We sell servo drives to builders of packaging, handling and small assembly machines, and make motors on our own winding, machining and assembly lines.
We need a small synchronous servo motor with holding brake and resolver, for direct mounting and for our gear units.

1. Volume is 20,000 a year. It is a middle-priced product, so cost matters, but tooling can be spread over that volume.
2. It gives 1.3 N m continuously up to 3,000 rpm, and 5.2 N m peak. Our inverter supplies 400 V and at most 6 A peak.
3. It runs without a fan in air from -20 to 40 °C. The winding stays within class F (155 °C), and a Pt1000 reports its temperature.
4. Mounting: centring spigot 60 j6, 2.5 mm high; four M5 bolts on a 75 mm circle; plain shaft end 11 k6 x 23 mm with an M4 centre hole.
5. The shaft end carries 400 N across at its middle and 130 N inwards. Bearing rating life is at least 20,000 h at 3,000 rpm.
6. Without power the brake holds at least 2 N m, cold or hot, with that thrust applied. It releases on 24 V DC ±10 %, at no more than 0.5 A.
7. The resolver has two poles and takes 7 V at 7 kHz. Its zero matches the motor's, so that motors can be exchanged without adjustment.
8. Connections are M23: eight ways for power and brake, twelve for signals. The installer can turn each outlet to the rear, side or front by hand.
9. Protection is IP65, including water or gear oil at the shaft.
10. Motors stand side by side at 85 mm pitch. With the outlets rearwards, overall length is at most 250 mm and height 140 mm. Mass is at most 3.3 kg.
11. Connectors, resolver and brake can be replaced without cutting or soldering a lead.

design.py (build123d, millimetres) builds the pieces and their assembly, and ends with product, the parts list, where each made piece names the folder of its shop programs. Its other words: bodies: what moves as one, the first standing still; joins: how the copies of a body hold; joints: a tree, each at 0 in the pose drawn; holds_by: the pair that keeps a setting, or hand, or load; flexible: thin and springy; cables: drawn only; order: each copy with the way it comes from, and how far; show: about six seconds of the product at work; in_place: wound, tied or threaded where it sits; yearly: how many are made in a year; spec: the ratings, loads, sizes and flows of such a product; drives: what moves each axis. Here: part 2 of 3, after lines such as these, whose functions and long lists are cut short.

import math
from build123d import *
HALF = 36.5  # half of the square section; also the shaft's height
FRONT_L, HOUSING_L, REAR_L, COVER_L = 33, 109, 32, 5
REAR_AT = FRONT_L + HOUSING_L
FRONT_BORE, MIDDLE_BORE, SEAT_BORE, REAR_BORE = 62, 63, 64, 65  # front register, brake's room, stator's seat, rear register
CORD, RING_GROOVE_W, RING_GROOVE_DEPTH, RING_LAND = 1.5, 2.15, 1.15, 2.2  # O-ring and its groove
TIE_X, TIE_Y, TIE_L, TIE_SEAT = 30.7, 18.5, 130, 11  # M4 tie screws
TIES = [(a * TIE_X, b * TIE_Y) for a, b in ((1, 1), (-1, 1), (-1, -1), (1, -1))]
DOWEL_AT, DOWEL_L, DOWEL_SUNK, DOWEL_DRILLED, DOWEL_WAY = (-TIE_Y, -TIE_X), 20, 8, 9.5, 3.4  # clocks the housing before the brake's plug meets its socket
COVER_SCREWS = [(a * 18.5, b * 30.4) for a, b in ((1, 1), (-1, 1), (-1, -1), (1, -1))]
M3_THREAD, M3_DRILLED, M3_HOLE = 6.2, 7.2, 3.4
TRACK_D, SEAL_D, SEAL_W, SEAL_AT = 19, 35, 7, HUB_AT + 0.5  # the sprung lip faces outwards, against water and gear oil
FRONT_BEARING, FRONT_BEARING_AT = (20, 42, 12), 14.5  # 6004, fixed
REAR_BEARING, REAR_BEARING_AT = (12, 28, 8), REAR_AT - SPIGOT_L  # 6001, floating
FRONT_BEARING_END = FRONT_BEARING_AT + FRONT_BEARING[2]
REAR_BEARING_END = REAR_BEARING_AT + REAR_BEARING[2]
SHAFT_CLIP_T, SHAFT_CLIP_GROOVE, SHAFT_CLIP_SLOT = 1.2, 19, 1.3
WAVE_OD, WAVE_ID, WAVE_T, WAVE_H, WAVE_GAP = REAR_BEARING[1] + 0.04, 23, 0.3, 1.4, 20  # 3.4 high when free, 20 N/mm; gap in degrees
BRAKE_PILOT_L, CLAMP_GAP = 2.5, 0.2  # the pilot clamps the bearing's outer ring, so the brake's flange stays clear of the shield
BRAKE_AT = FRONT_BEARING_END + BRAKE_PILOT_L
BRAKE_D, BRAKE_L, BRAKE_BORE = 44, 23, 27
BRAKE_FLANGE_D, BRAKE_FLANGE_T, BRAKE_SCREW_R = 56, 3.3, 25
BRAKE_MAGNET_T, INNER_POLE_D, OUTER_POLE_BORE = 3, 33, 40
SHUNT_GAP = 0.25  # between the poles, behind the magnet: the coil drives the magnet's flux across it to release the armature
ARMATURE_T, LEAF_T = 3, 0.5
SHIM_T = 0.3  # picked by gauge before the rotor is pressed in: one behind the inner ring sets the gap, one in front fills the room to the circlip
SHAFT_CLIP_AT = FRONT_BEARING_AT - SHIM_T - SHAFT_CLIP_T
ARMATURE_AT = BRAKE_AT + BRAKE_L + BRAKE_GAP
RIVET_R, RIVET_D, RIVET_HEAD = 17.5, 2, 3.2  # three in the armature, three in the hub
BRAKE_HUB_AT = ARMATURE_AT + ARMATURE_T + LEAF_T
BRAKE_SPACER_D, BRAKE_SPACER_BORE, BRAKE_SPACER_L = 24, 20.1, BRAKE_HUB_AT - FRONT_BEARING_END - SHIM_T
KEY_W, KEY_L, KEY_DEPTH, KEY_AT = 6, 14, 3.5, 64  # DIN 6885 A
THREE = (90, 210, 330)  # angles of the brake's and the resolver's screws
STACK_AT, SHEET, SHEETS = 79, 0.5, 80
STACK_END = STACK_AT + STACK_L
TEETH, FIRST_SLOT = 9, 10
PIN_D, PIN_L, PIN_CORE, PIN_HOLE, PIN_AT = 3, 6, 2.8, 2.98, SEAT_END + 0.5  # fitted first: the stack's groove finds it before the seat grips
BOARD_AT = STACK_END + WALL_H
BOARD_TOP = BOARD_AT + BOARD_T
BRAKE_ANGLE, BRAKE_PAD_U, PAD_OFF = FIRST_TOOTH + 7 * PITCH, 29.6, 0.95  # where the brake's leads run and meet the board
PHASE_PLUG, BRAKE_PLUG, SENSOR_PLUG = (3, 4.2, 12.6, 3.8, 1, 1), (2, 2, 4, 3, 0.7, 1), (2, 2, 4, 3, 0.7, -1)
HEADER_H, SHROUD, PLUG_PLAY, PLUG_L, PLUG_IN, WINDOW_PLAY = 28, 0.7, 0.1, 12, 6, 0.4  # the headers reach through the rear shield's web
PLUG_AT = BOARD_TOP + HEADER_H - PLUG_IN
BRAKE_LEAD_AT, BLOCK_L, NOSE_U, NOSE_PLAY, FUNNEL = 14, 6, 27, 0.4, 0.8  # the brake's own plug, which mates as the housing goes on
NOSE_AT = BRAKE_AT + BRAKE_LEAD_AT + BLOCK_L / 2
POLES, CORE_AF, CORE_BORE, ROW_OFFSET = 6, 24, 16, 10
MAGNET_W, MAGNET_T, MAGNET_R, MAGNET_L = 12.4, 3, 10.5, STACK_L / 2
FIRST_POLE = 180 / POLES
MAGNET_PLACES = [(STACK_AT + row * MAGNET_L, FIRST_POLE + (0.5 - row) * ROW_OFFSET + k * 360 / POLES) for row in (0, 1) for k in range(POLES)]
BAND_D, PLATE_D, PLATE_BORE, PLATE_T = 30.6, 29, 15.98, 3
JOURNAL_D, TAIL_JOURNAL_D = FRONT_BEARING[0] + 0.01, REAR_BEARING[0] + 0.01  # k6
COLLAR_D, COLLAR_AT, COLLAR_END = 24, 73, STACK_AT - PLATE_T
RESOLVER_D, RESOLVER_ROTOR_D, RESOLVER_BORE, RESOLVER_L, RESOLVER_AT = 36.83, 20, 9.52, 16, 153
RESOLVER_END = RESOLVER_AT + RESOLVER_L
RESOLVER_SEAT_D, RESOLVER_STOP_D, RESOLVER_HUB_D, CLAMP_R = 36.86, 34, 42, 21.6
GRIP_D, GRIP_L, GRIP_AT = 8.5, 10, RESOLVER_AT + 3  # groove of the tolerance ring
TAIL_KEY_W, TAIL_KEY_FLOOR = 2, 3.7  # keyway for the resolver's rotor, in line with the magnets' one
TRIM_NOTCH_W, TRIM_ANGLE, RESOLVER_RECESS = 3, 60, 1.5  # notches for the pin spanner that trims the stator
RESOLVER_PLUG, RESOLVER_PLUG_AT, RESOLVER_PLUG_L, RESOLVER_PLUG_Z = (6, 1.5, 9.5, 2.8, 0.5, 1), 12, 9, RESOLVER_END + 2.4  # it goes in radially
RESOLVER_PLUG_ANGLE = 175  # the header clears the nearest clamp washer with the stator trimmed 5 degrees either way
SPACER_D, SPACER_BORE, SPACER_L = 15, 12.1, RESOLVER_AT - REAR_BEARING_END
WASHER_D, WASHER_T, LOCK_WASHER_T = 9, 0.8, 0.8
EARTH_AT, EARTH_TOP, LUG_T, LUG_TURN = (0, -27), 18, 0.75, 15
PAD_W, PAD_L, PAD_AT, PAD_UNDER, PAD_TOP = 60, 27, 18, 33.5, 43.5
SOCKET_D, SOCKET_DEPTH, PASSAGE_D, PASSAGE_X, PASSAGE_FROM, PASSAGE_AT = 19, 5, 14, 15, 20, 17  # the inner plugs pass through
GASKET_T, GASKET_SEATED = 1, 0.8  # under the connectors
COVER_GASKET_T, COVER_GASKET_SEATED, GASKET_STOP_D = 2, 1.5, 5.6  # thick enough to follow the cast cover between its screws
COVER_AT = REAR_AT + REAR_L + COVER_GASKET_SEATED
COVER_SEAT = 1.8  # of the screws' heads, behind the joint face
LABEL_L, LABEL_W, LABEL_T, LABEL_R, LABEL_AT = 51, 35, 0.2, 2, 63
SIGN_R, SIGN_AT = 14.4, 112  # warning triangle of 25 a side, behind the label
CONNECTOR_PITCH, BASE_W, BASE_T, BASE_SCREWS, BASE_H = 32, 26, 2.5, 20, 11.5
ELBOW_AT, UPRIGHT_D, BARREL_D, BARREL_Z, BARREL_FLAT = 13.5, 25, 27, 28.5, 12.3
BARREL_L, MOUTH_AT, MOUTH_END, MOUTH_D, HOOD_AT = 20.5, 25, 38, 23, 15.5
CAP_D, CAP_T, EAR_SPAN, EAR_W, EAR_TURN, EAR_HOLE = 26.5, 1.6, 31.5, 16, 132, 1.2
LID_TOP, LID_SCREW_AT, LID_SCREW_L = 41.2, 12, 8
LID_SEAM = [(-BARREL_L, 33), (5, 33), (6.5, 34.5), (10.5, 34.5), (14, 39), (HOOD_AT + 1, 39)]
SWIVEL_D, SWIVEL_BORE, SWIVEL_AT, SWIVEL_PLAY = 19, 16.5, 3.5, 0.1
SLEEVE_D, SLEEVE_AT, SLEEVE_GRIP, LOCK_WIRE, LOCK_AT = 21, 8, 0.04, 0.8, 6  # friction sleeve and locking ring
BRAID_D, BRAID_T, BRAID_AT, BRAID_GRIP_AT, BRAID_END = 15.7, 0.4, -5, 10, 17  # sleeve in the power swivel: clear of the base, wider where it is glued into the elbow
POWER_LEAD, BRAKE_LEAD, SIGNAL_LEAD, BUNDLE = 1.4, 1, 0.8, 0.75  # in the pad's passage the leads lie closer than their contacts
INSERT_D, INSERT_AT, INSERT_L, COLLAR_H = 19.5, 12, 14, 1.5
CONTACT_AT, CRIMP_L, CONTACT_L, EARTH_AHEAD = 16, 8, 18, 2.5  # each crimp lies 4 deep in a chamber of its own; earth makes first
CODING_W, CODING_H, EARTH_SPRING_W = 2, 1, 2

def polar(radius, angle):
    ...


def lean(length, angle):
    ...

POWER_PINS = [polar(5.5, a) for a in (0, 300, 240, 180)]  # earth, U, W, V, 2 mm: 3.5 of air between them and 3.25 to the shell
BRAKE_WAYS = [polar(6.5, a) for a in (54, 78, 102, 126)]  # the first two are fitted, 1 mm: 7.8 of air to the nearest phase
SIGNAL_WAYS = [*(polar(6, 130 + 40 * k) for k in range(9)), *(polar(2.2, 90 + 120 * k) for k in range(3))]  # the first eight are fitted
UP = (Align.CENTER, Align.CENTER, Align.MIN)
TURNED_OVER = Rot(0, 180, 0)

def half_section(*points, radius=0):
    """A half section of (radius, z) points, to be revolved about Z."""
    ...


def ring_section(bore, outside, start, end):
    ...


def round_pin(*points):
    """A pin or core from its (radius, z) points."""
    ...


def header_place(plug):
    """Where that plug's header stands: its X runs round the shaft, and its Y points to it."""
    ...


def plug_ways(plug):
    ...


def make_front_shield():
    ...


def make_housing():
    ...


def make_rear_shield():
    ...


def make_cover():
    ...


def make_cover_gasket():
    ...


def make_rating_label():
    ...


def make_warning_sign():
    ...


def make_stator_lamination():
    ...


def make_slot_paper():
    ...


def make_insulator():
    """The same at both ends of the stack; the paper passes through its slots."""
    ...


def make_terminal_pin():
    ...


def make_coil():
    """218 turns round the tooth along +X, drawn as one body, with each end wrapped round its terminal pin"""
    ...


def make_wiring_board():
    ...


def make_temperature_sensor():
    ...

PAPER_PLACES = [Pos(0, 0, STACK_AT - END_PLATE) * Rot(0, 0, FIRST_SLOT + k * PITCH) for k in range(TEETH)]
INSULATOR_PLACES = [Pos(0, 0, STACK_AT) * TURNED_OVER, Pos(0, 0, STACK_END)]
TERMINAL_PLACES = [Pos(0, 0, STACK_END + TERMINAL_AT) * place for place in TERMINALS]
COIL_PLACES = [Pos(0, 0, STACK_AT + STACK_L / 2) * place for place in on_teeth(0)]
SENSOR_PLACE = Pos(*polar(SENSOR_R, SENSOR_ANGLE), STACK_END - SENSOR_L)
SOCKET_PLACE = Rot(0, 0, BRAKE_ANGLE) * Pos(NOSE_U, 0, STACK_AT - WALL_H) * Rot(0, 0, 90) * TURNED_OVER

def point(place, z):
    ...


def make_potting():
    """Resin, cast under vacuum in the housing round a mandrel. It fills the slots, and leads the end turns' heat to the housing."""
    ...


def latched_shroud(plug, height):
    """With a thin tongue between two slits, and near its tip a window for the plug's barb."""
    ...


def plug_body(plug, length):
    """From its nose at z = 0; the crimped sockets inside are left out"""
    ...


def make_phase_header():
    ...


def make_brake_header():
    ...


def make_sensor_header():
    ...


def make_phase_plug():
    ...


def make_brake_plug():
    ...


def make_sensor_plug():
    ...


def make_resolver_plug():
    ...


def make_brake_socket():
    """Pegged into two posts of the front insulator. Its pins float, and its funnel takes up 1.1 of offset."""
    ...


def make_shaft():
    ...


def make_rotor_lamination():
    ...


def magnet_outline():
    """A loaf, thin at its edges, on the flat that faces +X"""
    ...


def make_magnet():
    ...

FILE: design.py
def make_magnet_band():
    """Glass tape, turned round after curing; the resin in the valleys between the magnets is left out"""
    with BuildPart() as band:
        for row, turn in enumerate((ROW_OFFSET / 2, -ROW_OFFSET / 2)):
            with BuildSketch(Plane.XY.offset(row * MAGNET_L)):
                Circle(BAND_D / 2)
                Circle(14.5, mode=Mode.SUBTRACT)
                with PolarLocations(0, POLES, FIRST_POLE + turn):
                    add(magnet_outline(), mode=Mode.SUBTRACT)
            extrude(amount=MAGNET_L)
    return band.part


def make_balance_plate():
    with BuildPart() as plate:
        revolve(ring_section(PLATE_BORE, PLATE_D, 0, PLATE_T), Axis.Z)
    return plate.part


def spacer(bore, outside, length):
    """A sleeve with a lead-in at the end that goes on first"""
    with BuildPart() as sleeve:
        revolve(ring_section(bore, outside, 0, length), Axis.Z)
        chamfer(sleeve.edges().filter_by(GeomType.CIRCLE).group_by(SortBy.RADIUS)[0].sort_by(Axis.Z)[0], 0.3)
    return sleeve.part


def make_resolver_spacer():
    return spacer(SPACER_BORE, SPACER_D, SPACER_L)


def make_brake_spacer():
    return spacer(BRAKE_SPACER_BORE, BRAKE_SPACER_D, BRAKE_SPACER_L)


# ---------------------------------------------------------------- bought brake and resolver

POLE_AT = BRAKE_FLANGE_T + BRAKE_MAGNET_T


def make_brake_flange():
    """Mounting flange and inner pole; its pilot centres it in the bearing seat and clamps the outer ring."""
    pilot = FRONT_BEARING[1] / 2 - 0.03
    with BuildPart() as flange:
        revolve(half_section((pilot - 3, 0), (pilot - 3, -BRAKE_PILOT_L), (pilot - 0.4, -BRAKE_PILOT_L), (pilot, 0.4 - BRAKE_PILOT_L), (pilot, 0), (BRAKE_FLANGE_D / 2, 0), (BRAKE_FLANGE_D / 2, BRAKE_FLANGE_T),
                             (INNER_POLE_D / 2, BRAKE_FLANGE_T), (INNER_POLE_D / 2, BRAKE_L), (BRAKE_BORE / 2, BRAKE_L), (BRAKE_BORE / 2, 0)), Axis.Z)
        with Locations(*[polar(BRAKE_SCREW_R, a) for a in THREE]):
            Cylinder(M3_HOLE / 2, BRAKE_FLANGE_T, align=UP, mode=Mode.SUBTRACT)
    return flange.part


def make_brake_magnet():
    with BuildPart() as magnet:
        revolve(ring_section(INNER_POLE_D + 1, BRAKE_D, BRAKE_FLANGE_T, POLE_AT), Axis.Z)
    return magnet.part


def make_brake_pole():
    with BuildPart() as pole:
        revolve(ring_section(INNER_POLE_D + 2 * SHUNT_GAP, BRAKE_D, POLE_AT, BRAKE_L), Axis.Z)
        revolve(ring_section(0, OUTER_POLE_BORE, POLE_AT + 2, BRAKE_L), Axis.Z, mode=Mode.SUBTRACT)
        with Locations(Rot(0, 0, BRAKE_ANGLE) * Pos(BRAKE_D / 2, 0, BRAKE_LEAD_AT) * Rot(0, 90, 0)):
            Cylinder(2, 6, mode=Mode.SUBTRACT)
    return pole.part


def make_brake_coil():
    with BuildPart() as coil:
        revolve(ring_section(INNER_POLE_D, OUTER_POLE_BORE, POLE_AT + 2, BRAKE_L - 0.5), Axis.Z)
    return coil.part


def make_brake_terminal():
    """The coil's terminal block, potted into the hole in the pole, with its plug pointing rearwards."""
    with BuildPart() as block:
        with BuildSketch(Plane.XY.offset(BRAKE_LEAD_AT - BLOCK_L / 2)):
            with Locations(((BRAKE_D / 2 + NOSE_U + 1) / 2, 0)):
                RectangleRounded(NOSE_U + 5 - BRAKE_D / 2, BLOCK_L, 1)
            Circle(BRAKE_D / 2, mode=Mode.SUBTRACT)
        extrude(amount=BLOCK_L)
        with Locations(Pos(NOSE_U, 0, NOSE_AT - BRAKE_AT + PLUG_IN) * Rot(0, 0, 90) * TURNED_OVER):
            add(plug_body(BRAKE_PLUG, PLUG_IN))
    return block.part


def rivet(face, way):
    """A rivet that stands on the face at that z, through the spring and headed beyond it."""
    leaf, top = face + way * LEAF_T, face + way * (LEAF_T + 0.8)
    return round_pin((RIVET_D / 2, face), (RIVET_D / 2, leaf), (RIVET_HEAD / 2, leaf), (RIVET_HEAD / 2, top))


def make_brake_armature():
    with BuildPart() as armature:
        revolve(ring_section(BRAKE_BORE, BRAKE_D, 0, ARMATURE_T), Axis.Z)
        with PolarLocations(RIVET_R, 3):
            add(rivet(ARMATURE_T, 1))
        with PolarLocations(RIVET_R, 3, 60):
            Cylinder(RIVET_HEAD / 2 + 0.3, ARMATURE_T, align=UP, mode=Mode.SUBTRACT)
    return armature.part


def make_brake_spring():
    """The flat spring that carries the torque and draws the armature off the poles."""
    with BuildPart() as spring:
        revolve(ring_section(30, 40, 0, LEAF_T), Axis.Z)
        with PolarLocations(RIVET_R, 6):
            Cylinder(RIVET_D / 2, LEAF_T, align=UP, mode=Mode.SUBTRACT)
    return spring.part


def make_brake_hub():
    length, bore = COLLAR_AT - BRAKE_HUB_AT, JOURNAL_D / 2 + 0.02
    with BuildPart() as hub:
        revolve(half_section((bore + 0.3, 0), (20, 0), (20, 3), (15, 3), (15, length), (bore + 0.5, length), (bore, length - 0.5), (bore, 0.3)), Axis.Z)
        with PolarLocations(RIVET_R, 3, 60):
            add(rivet(0, -1))
        with PolarLocations(RIVET_R, 3):
            Cylinder(RIVET_HEAD / 2 + 0.3, 3, align=UP, mode=Mode.SUBTRACT)
        with Locations((0, FRONT_BEARING[0] / 2)):
            Box(KEY_W, 5.6, length, align=UP, mode=Mode.SUBTRACT)
    return hub.part


def make_resolver_stator():
    with BuildPart() as stator:
        revolve(ring_section(RESOLVER_ROTOR_D + 0.6, RESOLVER_D, 0, RESOLVER_L), Axis.Z)
        chamfer(stator.edges().filter_by(GeomType.CIRCLE).group_by(SortBy.RADIUS)[-1].sort_by(Axis.Z)[0], 0.5)
        revolve(ring_section(0, 33, RESOLVER_L - RESOLVER_RECESS, RESOLVER_L), Axis.Z, mode=Mode.SUBTRACT)
        with Locations(Location((0, 0, RESOLVER_L - RESOLVER_RECESS), TRIM_ANGLE)):
            Box(RESOLVER_D + 1, TRIM_NOTCH_W, RESOLVER_RECESS, align=UP, mode=Mode.SUBTRACT)
    return stator.part


RESOLVER_PLUG_PLACE = Rot(0, 0, RESOLVER_PLUG_ANGLE) * Plane((RESOLVER_PLUG_AT, 0, RESOLVER_PLUG_Z), x_dir=(0, -1, 0), z_dir=(1, 0, 0)).location


def make_resolver_header():
    """The stator's side-entry header, on a foot in its recess."""
    with BuildPart() as body:
        with Locations(Pos(0, 0, -RESOLVER_AT) * RESOLVER_PLUG_PLACE * Pos(0, 0, -1)):
            add(latched_shroud(RESOLVER_PLUG, PLUG_IN + 1))
        with Locations(Rot(0, 0, RESOLVER_PLUG_ANGLE) * Pos(RESOLVER_PLUG_AT + 1, 0, RESOLVER_L - RESOLVER_RECESS)):
            Box(4, RESOLVER_PLUG[2], RESOLVER_RECESS + 0.5, align=UP)
    return body.part


def make_resolver_rotor():
    with BuildPart() as rotor:
        revolve(ring_section(RESOLVER_BORE, 13, 0, RESOLVER_L), Axis.Z)
        revolve(ring_section(13, RESOLVER_ROTOR_D, 1, 7.5), Axis.Z)  # wound core
        revolve(ring_section(13, RESOLVER_ROTOR_D, 9.5, RESOLVER_L - 1.5), Axis.Z)  # rotary transformer
        with Locations((0, TAIL_KEY_FLOOR + 0.2, TAIL_KEY_W)):  # key, which finds the keyway before the ring grips
            Box(TAIL_KEY_W - 0.05, 2, RESOLVER_L - TAIL_KEY_W, align=(Align.CENTER, Align.MIN, Align.MIN))
    return rotor.part


RING_GAP = 40  # degrees; the key passes through it


def make_tolerance_ring():
    """A corrugated strip of 0.2, drawn as the room that its waves take"""
    with BuildPart() as ring:
        revolve(ring_section(GRIP_D - 0.04, RESOLVER_BORE + 0.04, 0, GRIP_L - 0.2), Axis.Z, revolution_arc=360 - RING_GAP)
    return ring.part


# ---------------------------------------------------------------- bought connectors

def along_barrel(distance):
    """The plane across the barrel at that distance behind the upright; its Z points to the mouth."""
    return Plane((-distance, 0, BARREL_Z), x_dir=(0, -1, 0), z_dir=(-1, 0, 0))


def make_connector_base():
    with BuildPart() as base:
        with BuildSketch():
            RectangleRounded(BASE_W, BASE_W, 3)
        extrude(amount=BASE_T)
        with BuildSketch():
            Rectangle(BASE_W, BASE_W)
            with GridLocations(BASE_W, BASE_W, 2, 2):
                RectangleRounded(12.2, 12.2, 3, mode=Mode.SUBTRACT)
        extrude(amount=BASE_H)
        revolve(half_section((UPRIGHT_D / 2, BASE_H), (16, BASE_H - 1.5), (16, BASE_H)), Axis.Z, mode=Mode.SUBTRACT)
        revolve(ring_section(0, 22.2, 0, BASE_H), Axis.Z)
        revolve(ring_section(0, UPRIGHT_D - 2.8, BASE_H, ELBOW_AT), Axis.Z)
        revolve(half_section((0, 0), (SOCKET_D / 2 - 0.1, 0), (SOCKET_D / 2 - 0.1, -2), (SOCKET_D / 2 - 0.6, -2.5), (0, -2.5)), Axis.Z)  # pilot
        for bore, start, end in ((SWIVEL_BORE, -3, SWIVEL_AT), (SWIVEL_D + SWIVEL_PLAY, SWIVEL_AT, SLEEVE_AT), (SLEEVE_D, SLEEVE_AT, ELBOW_AT),
                                 (SWIVEL_D + 2 * LOCK_WIRE, LOCK_AT - LOCK_WIRE / 2, LOCK_AT + LOCK_WIRE / 2)):
            revolve(ring_section(0, bore, start, end), Axis.Z, mode=Mode.SUBTRACT)
        with GridLocations(BASE_SCREWS, BASE_SCREWS, 2, 2):
            Cylinder(1.6, BASE_T, align=UP, mode=Mode.SUBTRACT)
    return base.part


def make_connector_gasket():
    with BuildPart() as gasket:
        with BuildSketch():
            RectangleRounded(BASE_W, BASE_W, 3)
            Circle(SOCKET_D / 2 + 0.5, mode=Mode.SUBTRACT)
            with GridLocations(BASE_SCREWS, BASE_SCREWS, 2, 2):
                Circle(1.6, mode=Mode.SUBTRACT)
        extrude(amount=GASKET_T)
    return gasket.part


def make_swivel_sleeve():
    with BuildPart() as sleeve:
        revolve(ring_section(SWIVEL_D - SLEEVE_GRIP, SLEEVE_D + SLEEVE_GRIP, SLEEVE_AT, ELBOW_AT), Axis.Z)
    return sleeve.part


def make_locking_ring():
    """It opens into the base's groove as the elbow goes in, and closes in the elbow's"""
    with BuildPart() as ring:
        Torus((SWIVEL_D + SWIVEL_PLAY) / 2, LOCK_WIRE / 2, major_angle=340, align=None)
    return ring.part


def make_braided_sleeve():
    """It keeps the power leads off the swivel's metal; the braid is drawn as a plain tube"""
    low, high = BRAID_D / 2, SWIVEL_BORE / 2
    with BuildPart() as sleeve:
        revolve(half_section((low - BRAID_T, BRAID_AT), (low, BRAID_AT), (low, BRAID_GRIP_AT - 2), (high, BRAID_GRIP_AT), (high, BRAID_END),
                             (high - BRAID_T, BRAID_END), (high - BRAID_T, BRAID_GRIP_AT), (low - BRAID_T, BRAID_GRIP_AT - 2)), Axis.Z)
    return sleeve.part


def elbow_shell():
    """The elbow with its lid on."""
    r, top = BARREL_D / 2, BARREL_Z + BARREL_D / 2
    with BuildPart(mode=Mode.PRIVATE) as hood:
        with BuildSketch(along_barrel(2)):
            Circle(r)
            Rectangle(BARREL_D, BARREL_Z - ELBOW_AT - 1, align=(Align.CENTER, Align.MAX))
        extrude(amount=-2 - HOOD_AT)
        with BuildSketch() as plan:
            with Locations((-2, 0)):
                SlotCenterToCenter(8.6, BARREL_D + 0.2)
            with Locations((HOOD_AT - 2, 0)):
                RectangleRounded(4, 9, 1)
        extrude(amount=top + 1, mode=Mode.INTERSECT)
        with BuildSketch(Plane.XZ):  # the hood's slanting edge
            Polygon((-3, BARREL_Z), (-3, ELBOW_AT), (12, ELBOW_AT), (-1, BARREL_Z), align=None)
        extrude(amount=BARREL_D, both=True, mode=Mode.SUBTRACT)
    with BuildPart(mode=Mode.PRIVATE) as elbow:
        add(hood.part)
        revolve(ring_section(0, UPRIGHT_D, ELBOW_AT, BARREL_Z), Axis.Z)
        revolve(half_section((0, SWIVEL_AT + 0.2), (SWIVEL_D / 2 - 0.5, SWIVEL_AT + 0.2), (SWIVEL_D / 2, SWIVEL_AT + 1.2), (SWIVEL_D / 2, ELBOW_AT), (0, ELBOW_AT)), Axis.Z)
        with Locations((0, 0, LOCK_AT)):
            Torus((SWIVEL_D + SWIVEL_PLAY) / 2, LOCK_WIRE / 2 + 0.02, mode=Mode.SUBTRACT)
        for start, end, d in ((2, MOUTH_AT, BARREL_D), (MOUTH_AT, MOUTH_END, MOUTH_D)):
            with BuildSketch(along_barrel(start)):
                Circle(d / 2)
            extrude(amount=end - start)
        with BuildSketch(along_barrel(0)):
            Circle(UPRIGHT_D / 2)
        extrude(amount=2)
        # A fluted flat on each shoulder
        with BuildSketch(along_barrel(BARREL_L)):
            with PolarLocations(BARREL_FLAT + 2, 2, 45, 180):
                Rectangle(4, BARREL_D)
        extrude(amount=-BARREL_L - HOOD_AT - 1, mode=Mode.SUBTRACT)
        for side in (1, -1):
            with BuildSketch(Plane((0, side * BARREL_FLAT / math.sqrt(2), BARREL_Z + BARREL_FLAT / math.sqrt(2)), x_dir=(1, 0, 0), z_dir=(0, side, 1))):
                for across, end in ((-3, 0), (-1, 3), (1, 6.5), (3, 5)):
                    SlotCenterPoint(((end + 2 - BARREL_L) / 2, side * across), (end, side * across), 0.7)
                SlotArc(CenterArc((3, -4.5 * side), 3.5, 90 * side, -80 * side), 0.6)
            extrude(amount=-0.35, mode=Mode.SUBTRACT)
        # Upright flutes round the hood
        with BuildSketch(Plane.XY.offset(ELBOW_AT + 3)):
            with Locations(*[Pos(2.3, 0) * Pos(polar(r + 0.6, side * a)) for side in (1, -1) for a in (30, 48)]):
                Circle(1)
        extrude(amount=top, mode=Mode.SUBTRACT)
        # Latch pads on the sides
        with BuildSketch(along_barrel(7.5)):
            Circle(r + 0.5)
            with Locations((0, -3)):
                Rectangle(BARREL_D + 2, 11, mode=Mode.INTERSECT)
        extrude(amount=4.5)
        # Flat crown, with the seat of the lid's screw
        with Locations((-1, 0, LID_TOP)):
            Box(HOOD_AT + 2, BARREL_D, 2, align=(Align.MIN, Align.CENTER, Align.MIN), mode=Mode.SUBTRACT)
        with Locations((LID_SCREW_AT, 0, LID_TOP)):
            add(round_pin((1, -LID_SCREW_L - 1), (1, -1.4), (2.1, -0.3), (2.6, -0.3), (2.6, 0)), mode=Mode.SUBTRACT)
        # Way for the leads
        revolve(ring_section(0, SWIVEL_BORE, 0, BARREL_Z), Axis.Z, mode=Mode.SUBTRACT)
        with BuildSketch(along_barrel(-SWIVEL_BORE / 2)):
            Circle(INSERT_D / 2 - 0.5)
        extrude(amount=SWIVEL_BORE / 2 + INSERT_AT, mode=Mode.SUBTRACT)
        with BuildSketch(along_barrel(INSERT_AT)):
            Circle(INSERT_D / 2)
        extrude(amount=MOUTH_END, mode=Mode.SUBTRACT)
        revolve(half_section((0, SWIVEL_AT), (SWIVEL_BORE / 2 + 0.6, SWIVEL_AT), (SWIVEL_BORE / 2, SWIVEL_AT + 1), (0, SWIVEL_AT + 1)), Axis.Z, mode=Mode.SUBTRACT)
        # Coding rib: it clocks the insert, and lets the user's plug in one way only
        with BuildSketch(along_barrel(INSERT_AT)):
            with Locations((0, -INSERT_D / 2)):
                Rectangle(CODING_W, 2 * CODING_H)
        extrude(amount=MOUTH_END - INSERT_AT - 0.5)
    return elbow.part


def lid_room():
    """All that lies above the lid's seam."""
    with BuildPart(mode=Mode.PRIVATE) as room:
        with BuildSketch(Plane.XZ):
            Polygon(*LID_SEAM, (HOOD_AT + 1, BARREL_Z + BARREL_D), (-BARREL_L, BARREL_Z + BARREL_D), align=None)
        extrude(amount=BARREL_D, both=True)
    return room.part


def make_connector_elbow():
    with BuildPart() as elbow:
        add(elbow_shell())
        add(lid_room(), mode=Mode.SUBTRACT)
    return elbow.part


def make_connector_lid():
    with BuildPart() as lid:
        add(elbow_shell())
        add(lid_room(), mode=Mode.INTERSECT)
    return lid.part


def make_lid_screw():
    """Countersunk M2, from the top of its head."""
    with BuildPart() as screw:
        add(round_pin((1, -LID_SCREW_L), (1, -1.2), (1.9, -0.3), (1.9, 0)))
        Box(2, 0.5, 1.6, mode=Mode.SUBTRACT)
        Box(0.5, 2, 1.6, mode=Mode.SUBTRACT)
    return screw.part


def make_connector_cap():
    length = MOUTH_END - MOUTH_AT
    with BuildPart() as cap:
        revolve(ring_section(MOUTH_D - 0.04, CAP_D, 0, length), Axis.Z)
        with BuildSketch(Plane.XY.offset(length)):  # the end, with two ears to pull it off by
            Circle(CAP_D / 2)
            SlotOverall(EAR_SPAN, EAR_W, rotation=EAR_TURN)
            with PolarLocations((EAR_SPAN + CAP_D) / 4, 2, EAR_TURN):
                Circle(EAR_HOLE / 2, mode=Mode.SUBTRACT)
        extrude(amount=CAP_T)
    return cap.part


def insert(ways):
    """A contact carrier with a chamber for each ((x, y), pin diameter), and a keyway for the coding rib"""
    with BuildPart(mode=Mode.PRIVATE) as carrier:
        Cylinder(INSERT_D / 2, INSERT_L, align=UP)
        chamfer(carrier.edges().sort_by(Axis.Z)[0], 0.5)
        with Locations((0, -INSERT_D / 2)):
            Box(CODING_W + 0.1, 2 * CODING_H + 0.2, INSERT_L, align=UP, mode=Mode.SUBTRACT)
        for at, d in ways:
            with Locations(at):
                Cylinder(d / 2 + 0.5, CONTACT_AT + CRIMP_L - INSERT_AT, align=UP, mode=Mode.SUBTRACT)
                Cylinder(d / 2, INSERT_L, align=UP, mode=Mode.SUBTRACT)
    return carrier.part


def make_power_insert():
    with BuildPart() as carrier:
        add(insert([(at, 2) for at in POWER_PINS] + [(at, 1) for at in BRAKE_WAYS]))
        # A collar round each large pin makes the creepage 6.5 between them and 4.75 to the shell
        with BuildSketch(Plane.XY.offset(INSERT_L)):
            with Locations(*POWER_PINS):
                Circle(1.8)
                Circle(1, mode=Mode.SUBTRACT)
        extrude(amount=COLLAR_H)
        # Pocket for the earth spring
        with Locations((POWER_PINS[0][0], 0, CONTACT_AT - INSERT_AT + 0.3)):
            Box(INSERT_D / 2, EARTH_SPRING_W + 0.1, CRIMP_L - 0.6, align=(Align.MIN, Align.CENTER, Align.MIN), mode=Mode.SUBTRACT)
    return carrier.part


def make_signal_insert():
    return insert([(at, 1) for at in SIGNAL_WAYS])


def contact(d, length=CONTACT_L):
    """A turned pin with its crimp barrel"""
    with BuildPart() as pin:
        revolve(half_section((0, 0), (d / 2 + 0.5, 0), (d / 2 + 0.5, CRIMP_L), (d / 2, CRIMP_L), (d / 2, length - 0.6), (d / 4, length), (0, length)), Axis.Z)
    return pin.part


def make_power_contact():
    return contact(2)


def make_earth_contact():
    return contact(2, CONTACT_L + EARTH_AHEAD)


def make_signal_contact():
    return contact(1)


def make_earth_spring():
    """A bow of 0.25 strip that stands on the earth contact's barrel and presses the bare bore of the shell by 0.2"""
    foot, crown, start, end, strip = POWER_PINS[0][0] + 1.5, INSERT_D / 2 + 0.2, 0.4, CRIMP_L - 0.4, 0.25
    with BuildPart() as spring:
        with BuildSketch(Plane.XZ):
            with BuildLine():
                ThreePointArc((foot, start), (crown, CRIMP_L / 2), (foot, end))
                Line((foot, end), (foot, end - strip))
                ThreePointArc((foot, end - strip), (crown - strip, CRIMP_L / 2), (foot, start + strip))
                Line((foot, start + strip), (foot, start))
            make_face()
        extrude(amount=EARTH_SPRING_W / 2, both=True)
    return spring.part


# ---------------------------------------------------------------- standard parts

def bearing_ring(size, outer):
    """Balls, cage and shields are left out"""
    bore, outside, width = size
    middle = bore + 0.32 * (outside - bore)
    with BuildPart() as ring:
        revolve(ring_section(middle + 0.4, outside, 0, width) if outer else ring_section(bore, middle, 0, width), Axis.Z)
        chamfer(ring.edges().filter_by(GeomType.CIRCLE).group_by(SortBy.RADIUS)[-1 if outer else 0], 0.3)
    return ring.part


def make_front_bearing_outer():
    return bearing_ring(FRONT_BEARING, True)


def make_front_bearing_inner():
    return bearing_ring(FRONT_BEARING, False)


def make_rear_bearing_outer():
    return bearing_ring(REAR_BEARING, True)


def make_rear_bearing_inner():
    return bearing_ring(REAR_BEARING, False)


def make_shaft_seal():
    r, h, w = TRACK_D / 2, (SEAL_D - TRACK_D) / 2, SEAL_W
    case = [(0.93, 0), (1, 0.1), (1, 0.9), (0.93, 1), (0.76, 1), (0.72, 0.95), (0.72, 0.28)]
    lip = [(0.3, 0.28), (0.25, 0.42), (0.3, 0.56), (0.3, 0.76), (0.36, 0.8), (0.36, 0.88), (0.3, 0.95), (0.23, 0.95), (0, 0.72), (0.205, 0.28), (0.22, 0)]
    with BuildPart() as seal:
        with BuildSketch(Plane.XZ):
            Polygon(*[(r + a * h, b * w) for a, b in case], *[(r + a * w, b * w) for a, b in lip], align=None)
            with Locations((r + 0.34 * w, 0.66 * w)):
                Circle(0.07 * w)  # garter spring
            Polygon(*[(r + a * w, b * w) for a, b in ((0.25, 0.02), (0.25, 0.2), (0, 0.1), (0, 0.04))], align=None)  # dust lip
        revolve(axis=Axis.Z)
    return seal.part


def make_shaft_circlip():
    inner, lug, width, eye, gap = SHAFT_CLIP_GROOVE / 2, 4, 2.6, 2, 3.6
    across = gap / 2 + lug / 2
    with BuildPart() as ring:
        with BuildSketch() as flat:
            with Locations((0, 0.2 * width)):
                Circle(inner + 0.8 * width)
            with Locations((-across, -0.6 * inner), (across, -0.6 * inner)):
                Rectangle(lug, inner + lug, align=(Align.CENTER, Align.MAX))
            Circle(inner + lug, mode=Mode.INTERSECT)
            Circle(inner, mode=Mode.SUBTRACT)
            Rectangle(gap, inner + 2 * lug, align=(Align.CENTER, Align.MAX), mode=Mode.SUBTRACT)
            fillet(flat.vertices(), 0.15 * width)
            down = math.sqrt((inner + lug - eye) ** 2 - across**2)
            with Locations((-across, -down), (across, -down)):
                Circle(eye / 2, mode=Mode.SUBTRACT)
        extrude(amount=SHAFT_CLIP_T)
    return ring.part


def make_wave_washer():
    """Split, so that it springs out against the bearing's seat and stays there."""
    wave = (WAVE_H - WAVE_T) / 2
    rims = [Edge.make_spline([(*polar(d / 2, a), wave + wave * math.cos(math.radians(3 * a))) for a in range(WAVE_GAP // 2, 361 - WAVE_GAP // 2, 5)]) for d in (WAVE_ID, WAVE_OD)]
    with BuildPart() as washer:
        extrude(Face.make_surface_from_curves(*rims), amount=WAVE_T, dir=(0, 0, 1))
    return washer.part


def o_ring(bore):
    with BuildPart() as ring:
        Torus((bore + CORD) / 2, CORD / 2)
    return ring.part


def make_front_o_ring():
    return o_ring(FRONT_BORE - 2 * CORD)


def make_rear_o_ring():
    return o_ring(REAR_BORE - 2 * CORD)


def make_shim():
    with BuildPart() as shim:
        revolve(ring_section(20.1, 26, 0, SHIM_T), Axis.Z)
    return shim.part


def make_lock_washer():
    with BuildPart() as washer:
        revolve(ring_section(3.6, 6.2, 0, LOCK_WASHER_T), Axis.Z)
        with Locations(Location((3.1, 0, LOCK_WASHER_T / 2), (30, 0, 0))):
            Box(3.1, 0.25, 4 * LOCK_WASHER_T, mode=Mode.SUBTRACT)
    return washer.part


def dowel(length):
    """ISO 2338"""
    with BuildPart() as pin:
        Cylinder(PIN_D / 2, length, align=UP)
        chamfer(pin.edges().filter_by(GeomType.CIRCLE), 0.3)
    return pin.part


def make_stator_pin():
    return dowel(PIN_L)


def make_dowel():
    return dowel(DOWEL_L)


def make_key():
    with BuildPart() as key:
        with BuildSketch():
            SlotOverall(KEY_L, KEY_W)
        extrude(amount=KEY_W)
        chamfer(key.edges().filter_by(Plane.XY), 0.3)
    return key.part


def make_clamp_washer():
    with BuildPart() as washer:
        revolve(ring_section(3.2, WASHER_D, 0, WASHER_T), Axis.Z)
    return washer.part


LUG_L, LUG_BARREL = 9, 3.3


def make_earth_lug():
    with BuildPart() as lug:
        with BuildSketch():
            Circle(2.85)
            Rectangle(4.8, 2.8, align=(Align.MIN, Align.CENTER))
            Circle(1.6, mode=Mode.SUBTRACT)
        extrude(amount=LUG_T)
        with BuildSketch(Plane.YZ.offset(LUG_L)):
            with Locations((0, LUG_BARREL / 2)):
                Circle(LUG_BARREL / 2)
                Circle(LUG_BARREL / 2 - LUG_T, mode=Mode.SUBTRACT)
        extrude(amount=-4.8)
    return lug.part


def cap_screw(d, length, head, key):
    """ISO 4762"""
    with BuildPart() as screw:
        revolve(half_section((0, -length), (0.39 * d, -length), (d / 2, 0.12 * d - length), (d / 2, 0), (head / 2, 0), (head / 2, 0.9 * d), (0.45 * head, d), (0, d)), Axis.Z)
        with BuildSketch(Plane.XY.offset(d)):
            RegularPolygon(key / 2, 6, major_radius=False)
        extrude(amount=-0.55 * d, mode=Mode.SUBTRACT)
    return screw.part


def pan_screw(length):
    """ISO 7045 M3"""
    with BuildPart() as screw:
        with BuildSketch(Plane.XZ):
            with BuildLine():
                Polyline((1.6, 2.4), (0, 2.4), (0, -length), (1.15, -length), (1.5, 0.36 - length), (1.5, 0), (2.8, 0), (2.8, 1.1))
                RadiusArc((2.8, 1.1), (1.6, 2.4), -1.4)
            make_face()
        revolve(axis=Axis.Z)
        with BuildSketch(Plane.XY.offset(2.4)):
            Rectangle(3, 0.7)
            Rectangle(0.7, 3)
        extrude(amount=-1.4, mode=Mode.SUBTRACT)
    return screw.part


def make_tie_screw():
    return cap_screw(4, TIE_L, 7, 3)


def make_brake_screw():
    return cap_screw(3, 8, 5.5, 2.5)


def make_long_pan_screw():
    return pan_screw(8)


def make_short_pan_screw():
    return pan_screw(6)


# ---------------------------------------------------------------- places

MOTOR = Plane((0, 0, HALF), x_dir=(0, -1, 0), z_dir=(-1, 0, 0)).location

BASE_AT = PAD_TOP + GASKET_SEATED
POWER, SIGNAL = CONNECTORS = [Pos(-REAR_AT - PAD_AT, side * CONNECTOR_PITCH / 2, HALF + BASE_AT) for side in (-1, 1)]
SINK, COVER_SINK = (GASKET_T - GASKET_SEATED) / 2, (COVER_GASKET_T - COVER_GASKET_SEATED) / 2  # each face of a gasket is pressed in so far
RING_AT = RING_LAND + RING_GROOVE_W / 2


def at(z, x=0, y=0):
    """A place on the shaft's line, z behind the flange face, or beside it."""
    return MOTOR * Pos(x, y, z)


def in_barrel(connector, distance, way=(0, 0)):
    return connector * along_barrel(distance).location * Pos(*way)


if __name__ == "__main__":
    stator_lamination, rotor_lamination, insulator, coil, magnet = make_stator_lamination(), make_rotor_lamination(), make_insulator(), make_coil(), make_magnet()
    balance_plate, tie_screw, brake_screw, clamp_washer = make_balance_plate(), make_tie_screw(), make_brake_screw(), make_clamp_washer()
    long_pan_screw, short_pan_screw, power_contact, signal_contact = make_long_pan_screw(), make_short_pan_screw(), make_power_contact(), make_signal_contact()
    base, base_gasket, elbow, cap = make_connector_base(), make_connector_gasket(), make_connector_elbow(), make_connector_cap()
    sleeve, locking_ring, slot_paper, shim = make_swivel_sleeve(), make_locking_ring(), make_slot_paper(), make_shim()
    terminal_pin, lid, lid_screw = make_terminal_pin(), make_connector_lid(), make_lid_screw()
    assembly = Compound(children=[
        at(0) * make_front_shield(),  # Front shield-1
        at(FRONT_L) * make_housing(),  # Housing-1
        at(FRONT_L - DOWEL_SUNK, *DOWEL_AT) * make_dowel(),  # Dowel-1
        at(REAR_AT) * make_rear_shield(),  # Rear shield-1
        at(COVER_AT) * make_cover(),  # Cover-1
        at(REAR_AT + REAR_L - COVER_SINK) * make_cover_gasket(),  # Cover gasket-1
        Pos(-LABEL_AT, 0, 2 * HALF) * make_rating_label(),  # Rating label-1
        Pos(-SIGN_AT, 0, 2 * HALF) * make_warning_sign(),  # Warning sign-1
        at(FRONT_L + RING_AT) * make_front_o_ring(),  # Front O-ring-1
        at(REAR_AT - RING_AT) * make_rear_o_ring(),  # Rear O-ring-1
        *[at(REAR_AT + TIE_SEAT, *spot) * tie_screw for spot in TIES],  # Tie screw
        *[at(COVER_AT + COVER_SEAT, *spot) * long_pan_screw for spot in COVER_SCREWS],  # Cover screw
        *[at(STACK_AT + k * SHEET) * stator_lamination for k in range(SHEETS)],  # Stator lamination
        Pos(-PIN_AT, 0, 0) * make_stator_pin(),  # Stator pin-1
        *[MOTOR * place * slot_paper for place in PAPER_PLACES],  # Slot paper
        *[MOTOR * place * insulator for place in INSULATOR_PLACES],  # Insulator
        *[MOTOR * place * terminal_pin for place in TERMINAL_PLACES],  # Terminal pin
        *[MOTOR * place * coil for place in COIL_PLACES],  # Coil
        at(BOARD_AT) * make_wiring_board(),  # Wiring board-1
        MOTOR * SENSOR_PLACE * make_temperature_sensor(),  # Temperature sensor-1
        MOTOR * SOCKET_PLACE * make_brake_socket(),  # Brake socket-1
        at(BOARD_TOP) * header_place(PHASE_PLUG) * make_phase_header(),  # Phase header-1
        at(BOARD_TOP) * header_place(BRAKE_PLUG) * make_brake_header(),  # Brake header-1
        at(BOARD_TOP) * header_place(SENSOR_PLUG) * make_sensor_header(),  # Sensor header-1
        at(0) * make_potting(),  # Potting-1
        at(0) * make_shaft(),  # Shaft-1
        *[at(STACK_AT + k * SHEET) * rotor_lamination for k in range(SHEETS // 2)],  # Rotor lamination
        *[at(STACK_AT + (k + 1) * SHEET) * TURNED_OVER * rotor_lamination for k in range(SHEETS // 2, SHEETS)],  # Rotor lamination
        *[at(z) * Rot(0, 0, angle) * magnet for z, angle in MAGNET_PLACES],  # Magnet
        at(STACK_AT) * make_magnet_band(),  # Magnet band-1
        *[at(z) * balance_plate for z in (COLLAR_END, STACK_END)],  # Balance plate
        at(SEAL_AT + SEAL_W) * TURNED_OVER * make_shaft_seal(),  # Shaft seal-1
        at(SHAFT_CLIP_AT) * make_shaft_circlip(),  # Shaft circlip-1
        at(FRONT_BEARING_AT) * make_front_bearing_outer(),  # Front bearing outer-1
        at(FRONT_BEARING_AT) * make_front_bearing_inner(),  # Front bearing inner-1
        at(REAR_BEARING_AT) * make_rear_bearing_outer(),  # Rear bearing outer-1
        at(REAR_BEARING_AT) * make_rear_bearing_inner(),  # Rear bearing inner-1
        at(REAR_BEARING_END) * make_wave_washer(),  # Wave washer-1
        at(BRAKE_AT) * make_brake_flange(),  # Brake flange-1
        at(BRAKE_AT) * make_brake_magnet(),  # Brake magnet-1
        at(BRAKE_AT) * make_brake_pole(),  # Brake pole-1
        at(BRAKE_AT) * make_brake_coil(),  # Brake coil-1
        at(BRAKE_AT) * Rot(0, 0, BRAKE_ANGLE) * make_brake_terminal(),  # Brake terminal-1
        *[at(BRAKE_AT + BRAKE_FLANGE_T, *polar(BRAKE_SCREW_R, a)) * brake_screw for a in THREE],  # Brake screw
        at(ARMATURE_AT) * make_brake_armature(),  # Brake armature-1
        at(ARMATURE_AT + ARMATURE_T) * make_brake_spring(),  # Brake spring-1
        at(BRAKE_HUB_AT) * make_brake_hub(),  # Brake hub-1
        at(BRAKE_HUB_AT) * TURNED_OVER * make_brake_spacer(),  # Brake spacer-1
        *[at(z) * shim for z in (FRONT_BEARING_END, FRONT_BEARING_AT - SHIM_T)],  # Shim
        MOTOR * Plane((0, FRONT_BEARING[0] / 2 - KEY_DEPTH, KEY_AT), x_dir=(0, 0, 1), z_dir=(0, 1, 0)).location * make_key(),  # Key-1
        at(REAR_BEARING_END) * make_resolver_spacer(),  # Resolver spacer-1
        at(GRIP_AT + 0.1) * Rot(0, 0, 90 + RING_GAP / 2) * make_tolerance_ring(),  # Tolerance ring-1
        at(RESOLVER_AT) * make_resolver_rotor(),  # Resolver rotor-1
        at(RESOLVER_AT) * make_resolver_stator(),  # Resolver stator-1
        at(RESOLVER_AT) * make_resolver_header(),  # Resolver header-1
        *[at(RESOLVER_END, *polar(CLAMP_R, a)) * clamp_washer for a in THREE],  # Clamp washer
        *[at(RESOLVER_END + WASHER_T, *polar(CLAMP_R, a)) * short_pan_screw for a in THREE],  # Clamp screw
        at(REAR_AT + EARTH_TOP, *EARTH_AT) * Rot(0, 0, LUG_TURN) * make_earth_lug(),  # Earth lug-1
        at(REAR_AT + EARTH_TOP + LUG_T, *EARTH_AT) * make_lock_washer(),  # Lock washer-1
        at(REAR_AT + EARTH_TOP + LUG_T + LOCK_WASHER_T, *EARTH_AT) * short_pan_screw,  # Earth screw-1
        at(PLUG_AT) * header_place(PHASE_PLUG) * make_phase_plug(),  # Phase plug-1
        at(PLUG_AT) * header_place(BRAKE_PLUG) * make_brake_plug(),  # Brake plug-1
        at(PLUG_AT) * header_place(SENSOR_PLUG) * make_sensor_plug(),  # Sensor plug-1
        MOTOR * RESOLVER_PLUG_PLACE * make_resolver_plug(),  # Resolver plug-1
        *[c * Pos(0, 0, -GASKET_SEATED - SINK) * base_gasket for c in CONNECTORS],  # Connector gasket
        *[c * base for c in CONNECTORS],  # Connector base
        *[c * Pos(0, 0, BASE_T) * spot * long_pan_screw for c in CONNECTORS for spot in GridLocations(BASE_SCREWS, BASE_SCREWS, 2, 2).local_locations],  # Connector screw
        *[c * sleeve for c in CONNECTORS],  # Swivel sleeve
        *[c * Pos(0, 0, LOCK_AT) * locking_ring for c in CONNECTORS],  # Locking ring
        *[c * elbow for c in CONNECTORS],  # Connector elbow
        *[c * lid for c in CONNECTORS],  # Connector lid
        *[c * Pos(LID_SCREW_AT, 0, LID_TOP - 0.2) * lid_screw for c in CONNECTORS],  # Lid screw
        in_barrel(POWER, INSERT_AT) * make_power_insert(),  # Power insert-1
        in_barrel(SIGNAL, INSERT_AT) * make_signal_insert(),  # Signal insert-1
        in_barrel(POWER, CONTACT_AT, POWER_PINS[0]) * make_earth_contact(),  # Earth contact-1
        in_barrel(POWER, CONTACT_AT) * make_earth_spring(),  # Earth spring-1
        *[in_barrel(POWER, CONTACT_AT, way) * power_contact for way in POWER_PINS[1:]],  # Power contact
        *[in_barrel(POWER, CONTACT_AT, way) * signal_contact for way in BRAKE_WAYS[:2]],  # Signal contact
        *[in_barrel(SIGNAL, CONTACT_AT, way) * signal_contact for way in SIGNAL_WAYS[:8]],  # Signal contact
        *[in_barrel(c, MOUTH_AT) * cap for c in CONNECTORS],  # Connector cap
        POWER * make_braided_sleeve(),  # Braided sleeve-1
    ])

# ---------------------------------------------------------------- wiring


def lead(d, colour, *corners):
    """A wire through corners that are given along the shaft's line, bent round at each of them."""
    points = [(MOTOR * Pos(p)).position for p in corners]
    ways = [(b - a).normalized() for a, b in zip(points, points[1:])]
    route = [(points[0], ways[0])]
    for point, before, after in zip(points[1:], ways, ways[1:]):
        reach = lean(3.4 * d, before.get_angle(after) / 2)
        route += [(point - before * reach, before), (point + after * reach, after)] if reach > 0.05 else []
    route.append((points[-1], ways[-1]))
    elbow = "power elbow" if points[-1].Y < 0 else "signal elbow"
    return {"d": d, "finish": f"{colour} plastic",
            "through": [[elbow if point.Z > HALF + BASE_AT + ELBOW_AT else "frame", [round(v, 2) for v in point], [round(v, 3) for v in way]] for point, way in route]}


def to_contact(side, way, start_y):
    """From under the pad, up through the swivel, to the crimp end of the contact in that way."""
    low_x, low_z = side * PASSAGE_X + BUNDLE * way[0], REAR_AT + PASSAGE_AT - BUNDLE * way[1]
    x, y, z = side * CONNECTOR_PITCH / 2 + way[0], BASE_AT + BARREL_Z + way[1], REAR_AT + PAD_AT
    return [(low_x, start_y, low_z), (low_x, BASE_AT - 6, low_z), (x, BASE_AT + ELBOW_AT + 2, z - way[1]), (x, y, z - way[1]), (x, y, z + CONTACT_AT)]


def round_hub(bends):
    """A lead's corners in the resolver's room, from (radius, angle, z). Their curve is the slack by which its plug lifts out and its elbow swivels."""
    return [(*polar(radius, angle), z) for radius, angle, z in bends]


def plug_lead(d, colour, pad, turn_z, bends, side, way, start_y):
    return lead(d, colour, point(pad, PLUG_AT + PLUG_L), point(pad, turn_z), *round_hub(bends), *to_contact(side, way, start_y))


def resolver_lead(colour, pin, bends, way, start_y):
    crimp = RESOLVER_PLUG_PLACE * Pos(*plug_ways(RESOLVER_PLUG)[pin], RESOLVER_PLUG_L)
    turn = crimp * Pos(0, 0, RESOLVER_PLUG_L / 2)
    return lead(SIGNAL_LEAD, colour, point(crimp, RESOLVER_PLUG_Z), point(turn, RESOLVER_PLUG_Z), *round_hub(bends), *to_contact(-1, way, start_y))


def earth_lead(bends, start_y):
    barrel = [(EARTH_AT[0] + x, EARTH_AT[1] + y, REAR_AT + EARTH_TOP + LUG_BARREL / 2) for x, y in (polar(LUG_L - 4, LUG_TURN), polar(LUG_L + 3, LUG_TURN))]
    return lead(POWER_LEAD, "green", *barrel, *round_hub(bends), *to_contact(1, POWER_PINS[0], start_y))


def brake_coil_lead(side, colour):
    """From the brake's coil into its terminal block."""
    return lead(BRAKE_LEAD, colour, *[point(Rot(0, 0, BRAKE_ANGLE) * Pos(u, side * PAD_OFF), BRAKE_AT + BRAKE_LEAD_AT) for u in (OUTER_POLE_BORE / 2, BRAKE_D / 2)])


# ---------------------------------------------------------------- product

def copies(piece, count, first=1):
    return [f"{piece}-{k}" for k in range(first, first + count)]


def put(names, way, travel):
    return {"put": names, "from": way, "travel": travel}


def off_the_rotor(angle, distance=1):
    across, up = polar(distance, angle)
    return [0, -across, up]


REAR, FRONT, ABOVE, BELOW = [-1, 0, 0], [1, 0, 0], [0, 0, 1], [0, 0, -1]
STATOR_SHEETS, ROTOR_SHEETS = copies("Stator lamination", SHEETS), copies("Rotor lamination", SHEETS)
COILS, MAGNETS = copies("Coil", TEETH), copies("Magnet", 2 * POLES)
BRAKE_FIELD = ["Brake flange-1", "Brake magnet-1", "Brake pole-1", "Brake coil-1", "Brake terminal-1"]
BRAKE_ROTOR = ["Brake hub-1", "Brake spring-1", "Brake armature-1"]
PACKS = ROTOR_SHEETS[:SHEETS // 2], ROTOR_SHEETS[SHEETS // 2:]
PINS, BOARD_HEADERS, BOARD_PLUGS = copies("Terminal pin", 2 * TEETH), *([f"{name} {part}-1" for name in ("Phase", "Brake", "Sensor")] for part in ("header", "plug"))
ELBOWS = [[f"{part}-{k}" for part in ("Connector elbow", "Connector lid", "Lid screw")] for k in (1, 2)]
POWER_CONTACTS, SIGNAL_CONTACTS = ["Earth contact-1", *copies("Power contact", 3), *copies("Signal contact", 2)], copies("Signal contact", 8, 3)
BLACK = "#24282a paint"  # fits, threads, joint faces, the earth boss and the whole flange face stay bare
FIELD = "permanent magnet holding brake 2.4 N m, 24 V 7 W, field with axial plug"
ARMATURE = "permanent magnet holding brake 2.4 N m, armature on keyed hub, bore 20"
RESOLVER = "frameless resolver size 15, two poles, 7 V 7 kHz, ratio 0.5, with keyed rotor and header"
SHELL = "M23 x 1 angled connector shell with screwed lid, IP67"

product = {
    "name": "Synchronous servo motor, frame 50, with brake and resolver",
    "yearly": 20000,
    "pieces": {
        "Front shield": {"folder": "front_shield", "material": "aluminium A356", "finish": BLACK, "inside": "aluminium"},
        "Housing": {"folder": "housing", "material": "aluminium 6063-T6", "finish": BLACK},
        "Rear shield": {"folder": "rear_shield", "material": "aluminium A380", "finish": BLACK},
        "Cover": {"folder": "cover", "material": "aluminium A380", "finish": BLACK},
        "Cover gasket": {"folder": "cover_gasket", "material": "rubber FKM", "finish": "black rubber"},
        "Rating label": {"folder": "rating_label", "material": "PET", "finish": "white plastic"},
        "Stator lamination": {"folder": "stator_lamination", "material": "electrical steel M400-50A", "finish": "grey steel"},
        "Insulator": {"folder": "insulator", "material": "PPS-GF40", "finish": "#c8b890 plastic"},
        "Wiring board": {"folder": "wiring_board", "material": "FR4", "finish": "green"},
        "Shaft": {"folder": "shaft", "material": "steel C45", "finish": "bright steel"},
        "Rotor lamination": {"folder": "rotor_lamination", "material": "electrical steel M400-50A", "finish": "grey steel"},
        "Balance plate": {"folder": "balance_plate", "material": "brass C260", "finish": "brass"},
        "Resolver spacer": {"folder": "resolver_spacer", "material": "stainless steel 303", "finish": "stainless steel"},
        "Brake spacer": {"folder": "brake_spacer", "material": "aluminium 6061-T6", "finish": "aluminium"},
        "Slot paper": {"bought": "aramid slot insulating paper 0.2, class H, slit to 44 and creased", "material": "aramid paper", "finish": "#f0e8d0 plastic", "grams": 0.3, "flexible": True},
        "Stator pin": {"bought": "ISO2338 3x6", "finish": "stainless steel"},
        "Dowel": {"bought": "ISO2338 3x20", "finish": "stainless steel"},
        "Terminal pin": {"bought": "coil former terminal pin 0.8 x 9, tinned", "material": "phosphor bronze", "finish": "tin", "grams": 0.04},
        # Only the wire is bought; the coils are needle-wound on the teeth
        "Coil": {"bought": "enamelled copper winding wire 0.3 grade 2, class 200, 218 turns, 5.9 ohm", "material": "copper", "finish": "copper", "grams": 16},
        "Potting": {"bought": "filled epoxy potting resin, class H, 0.8 W/m K", "material": "epoxy resin", "finish": "#603020 plastic", "grams": 80},
        "Temperature sensor": {"bought": "Pt1000 winding temperature sensor in a 1.9 mm sleeve", "material": "ceramic in a polyimide sleeve", "finish": "white plastic", "grams": 0.15},
        "Phase header": {"bought": "keyed board header, 3 ways, pitch 4.2, 28 high, 600 V 8 A, 150 C", "material": "PPS-GF40", "finish": "black plastic", "grams": 3.5},
        "Brake header": {"bought": "keyed board header, 2 ways, pitch 2, 28 high, coding A, 100 V 2 A, 150 C", "material": "PPS-GF40", "finish": "black plastic", "grams": 1.1},
        "Sensor header": {"bought": "keyed board header, 2 ways, pitch 2, 28 high, coding B, 100 V 2 A, 150 C", "material": "PPS-GF40", "finish": "black plastic", "grams": 1.1},
        "Brake socket": {"bought": "keyed blind-mate socket with floating pins, 2 ways, pitch 2, 100 V 2 A, 150 C", "material": "PPS-GF40", "finish": "black plastic", "grams": 1.3},
        "Phase plug": {"bought": "keyed latching crimp plug, 3 ways, pitch 4.2, 600 V 8 A, 150 C", "material": "PPS-GF40", "finish": "#e07020 plastic", "grams": 1},
        "Brake plug": {"bought": "keyed latching crimp plug, 2 ways, pitch 2, coding A, 100 V 2 A, 150 C", "material": "PPS-GF40", "finish": "#e07020 plastic", "grams": 0.25},
        "Sensor plug": {"bought": "keyed latching crimp plug, 2 ways, pitch 2, coding B, 100 V 2 A, 150 C", "material": "PPS-GF40", "finish": "#308050 plastic", "grams": 0.25},
        "Resolver plug": {"bought": "keyed latching crimp plug, 6 ways, pitch 1.5, 50 V 1 A, 150 C", "material": "PPS-GF40", "finish": "#308050 plastic", "grams": 0.4},
        "Magnet": {"bought": "NdFeB N45UH loaf magnet 20 x 12.4 x 3, nickel plated", "material": "neodymium", "finish": "nickel", "grams": 4.4},
        "Magnet band": {"bought": "glass fibre banding tape with epoxy resin, class H", "material": "glass fibre and epoxy", "finish": "#c8b060 plastic", "grams": 3.7},
        "Brake flange": {"bought": FIELD, "material": "mild steel", "finish": "zinc steel", "grams": 91},
        "Brake magnet": {"bought": FIELD, "material": "neodymium", "finish": "nickel", "grams": 13},
        "Brake pole": {"bought": FIELD, "material": "mild steel", "finish": "zinc steel", "grams": 40},
        "Brake coil": {"bought": FIELD, "material": "copper, potted", "finish": "copper", "grams": 42},
        "Brake terminal": {"bought": FIELD, "material": "PPS-GF40", "finish": "black plastic", "grams": 0.7},
        "Brake armature": {"bought": ARMATURE, "material": "mild steel", "finish": "blackened steel", "grams": 22},
        "Brake spring": {"bought": ARMATURE, "material": "spring steel", "finish": "bright steel", "grams": 1.7},
        "Brake hub": {"bought": ARMATURE, "material": "aluminium", "finish": "aluminium", "grams": 21},
        "Resolver stator": {"bought": RESOLVER, "material": "steel and copper", "finish": "steel", "grams": 62},
        "Resolver header": {"bought": RESOLVER, "material": "PPS-GF40", "finish": "black plastic", "grams": 0.4},
        "Resolver rotor": {"bought": RESOLVER, "material": "steel and copper", "finish": "copper", "grams": 20},
        "Tolerance ring": {"bought": "tolerance ring 9.52 x 10 for a shaft groove of 8.5", "material": "stainless spring steel 301", "finish": "stainless steel", "grams": 0.4, "flexible": True},
        "Front bearing outer": {"bought": "BEARING 6004"},
        "Front bearing inner": {"bought": "BEARING 6004"},
        "Rear bearing outer": {"bought": "BEARING 6001"},
        "Rear bearing inner": {"bought": "BEARING 6001"},
        "Shaft seal": {"bought": "rotary shaft seal 19 x 35 x 7, type AS, fkm", "material": "rubber FKM", "finish": "black rubber", "grams": 10},
        "Shaft circlip": {"bought": "shaft circlip DIN 471 20 x 1.2, groove 19 x 1.3", "material": "spring steel", "finish": "blackened spring steel", "grams": 1.3, "flexible": True},
        "Wave washer": {"bought": "split wave spring washer for bearing 6001, clings in a 28 bore, 23 inside, 0.3 thick, 40 N", "material": "spring steel", "finish": "bright steel", "grams": 0.4, "flexible": True},
        "Shim": {"bought": "shim ring 20 x 26 x 0.3, steel", "material": "steel strip, cold rolled", "finish": "steel", "grams": 0.5},
        "Key": {"bought": "parallel key DIN6885 A 6 x 6 x 14, steel C45", "material": "steel C45", "finish": "bright steel", "grams": 3.6},
        "Front O-ring": {"bought": "ORING 59x1.5", "material": "rubber FKM"},
        "Rear O-ring": {"bought": "ORING 62x1.5", "material": "rubber FKM"},
        "Tie screw": {"bought": f"long socket-head tie screw M4 x {TIE_L}, thread 20, class 10.9", "material": "bolt steel 23MnB4", "finish": "zinc steel", "grams": 13.9,
                      "threads": [{"male": True, "d": 4, "pitch": 0.7, "from": [0, 0, 20 - TIE_L], "to": [0, 0, -TIE_L]}]},
        # All screws but the earth screw and the connectors' go in with thread-locking compound
        "Brake screw": {"bought": "ISO4762 M3x8"},
        "Cover screw": {"bought": "ISO7045 M3x8", "finish": "blackened steel"},
        "Connector screw": {"bought": "ISO7045 M3x8", "finish": "blackened steel"},
        "Clamp screw": {"bought": "ISO7045 M3x6"},
        "Earth screw": {"bought": "ISO7045 M3x6"},
        "Clamp washer": {"bought": "large or penny washer ISO7093 M3, 9 x 0.8, zinc steel", "material": "mild steel", "finish": "zinc steel", "grams": 0.35},
        "Lock washer": {"bought": "spring lock washer M3, DIN 127 B, 3.1 x 6.2 x 0.8", "material": "zinc steel", "finish": "zinc steel", "grams": 0.11},
        "Earth lug": {"bought": "bare crimp ring terminal M3, 0.5-1.5 mm2", "material": "copper, tinned", "finish": "tin", "grams": 0.4},
        # Gasket to contacts are one maker's connector kit, nickel-plated, and painted only once it is on the motor: the screws earth each base through bare metal.
        # Their torque sets the gasket's squeeze. The seals of swivel and lid and the thread for the user's plug aren't drawn
        "Connector gasket": {"bought": "flat gasket for M23 connector flange 26 x 26", "material": "rubber FKM", "finish": "black rubber", "grams": 0.6},
        "Connector base": {"bought": "flange base 26 x 26 for M23 angled connector", "material": "zinc", "finish": BLACK, "grams": 22},
        "Swivel sleeve": {"bought": "friction sleeve for M23 angled connector", "material": "PA6", "finish": "black plastic", "grams": 0.6},
        "Locking ring": {"bought": "round wire locking ring 0.8 for M23 angled connector", "material": "stainless spring steel 301", "finish": "stainless steel", "grams": 0.2, "flexible": True},
        "Connector elbow": {"bought": SHELL, "material": "zinc", "finish": BLACK, "grams": 66},
        "Connector lid": {"bought": SHELL, "material": "zinc", "finish": BLACK, "grams": 18},
        "Lid screw": {"bought": SHELL, "material": "mild steel", "finish": "blackened steel", "grams": 0.2},
        "Power insert": {"bought": "M23 power connector insert, 8 ways, 630 V 30 A", "material": "PA6-GF30 V0", "finish": "#e07020 plastic", "grams": 4},
        "Signal insert": {"bought": "M23 signal connector insert, 12 ways, 160 V 7 A", "material": "PA6-GF30 V0", "finish": "#308050 plastic", "grams": 4},
        "Power contact": {"bought": "crimp pin contact 2 mm for M23 connector, 30 A", "material": "brass", "finish": "gold", "grams": 0.7},
        "Earth contact": {"bought": "leading earth crimp pin contact 2 mm for M23 connector, 30 A", "material": "brass", "finish": "gold", "grams": 0.8},
        "Earth spring": {"bought": "earth spring for M23 power connector insert", "material": "phosphor bronze", "finish": "tin", "grams": 0.05, "flexible": True},
        "Signal contact": {"bought": "crimp pin contact 1 mm for M23 connector, 7 A", "material": "brass", "finish": "gold", "grams": 0.3},
        "Connector cap": {"bought": "push-on protective cap for M23 connector", "material": "LDPE", "finish": "black plastic", "grams": 2.8},
        "Braided sleeve": {"bought": "braided PPS cable sleeve 16, 150 C, cut to 22 with sealed ends", "material": "PPS", "finish": "black plastic", "grams": 0.4, "flexible": True},
        "Warning sign": {"bought": "hot surface warning sign ISO 7010 W017, triangle 25, self-adhesive PET film, 150 C", "material": "PET", "finish": "yellow plastic", "grams": 0.1},
    },
    "bodies": {
        "frame": ["Housing-1"],
        "rotor": ["Shaft-1", *ROTOR_SHEETS, *MAGNETS, "Magnet band-1", *copies("Balance plate", 2), *BRAKE_ROTOR, "Key-1", "Brake spacer-1", *copies("Shim", 2), "Shaft circlip-1",
                  "Front bearing inner-1", "Rear bearing inner-1", "Resolver spacer-1", "Tolerance ring-1", "Resolver rotor-1"],
        "power elbow": [*ELBOWS[0], "Braided sleeve-1", "Connector cap-1", "Power insert-1", "Earth spring-1", *POWER_CONTACTS],
        "signal elbow": [*ELBOWS[1], "Connector cap-2", "Signal insert-1", *SIGNAL_CONTACTS],
    },
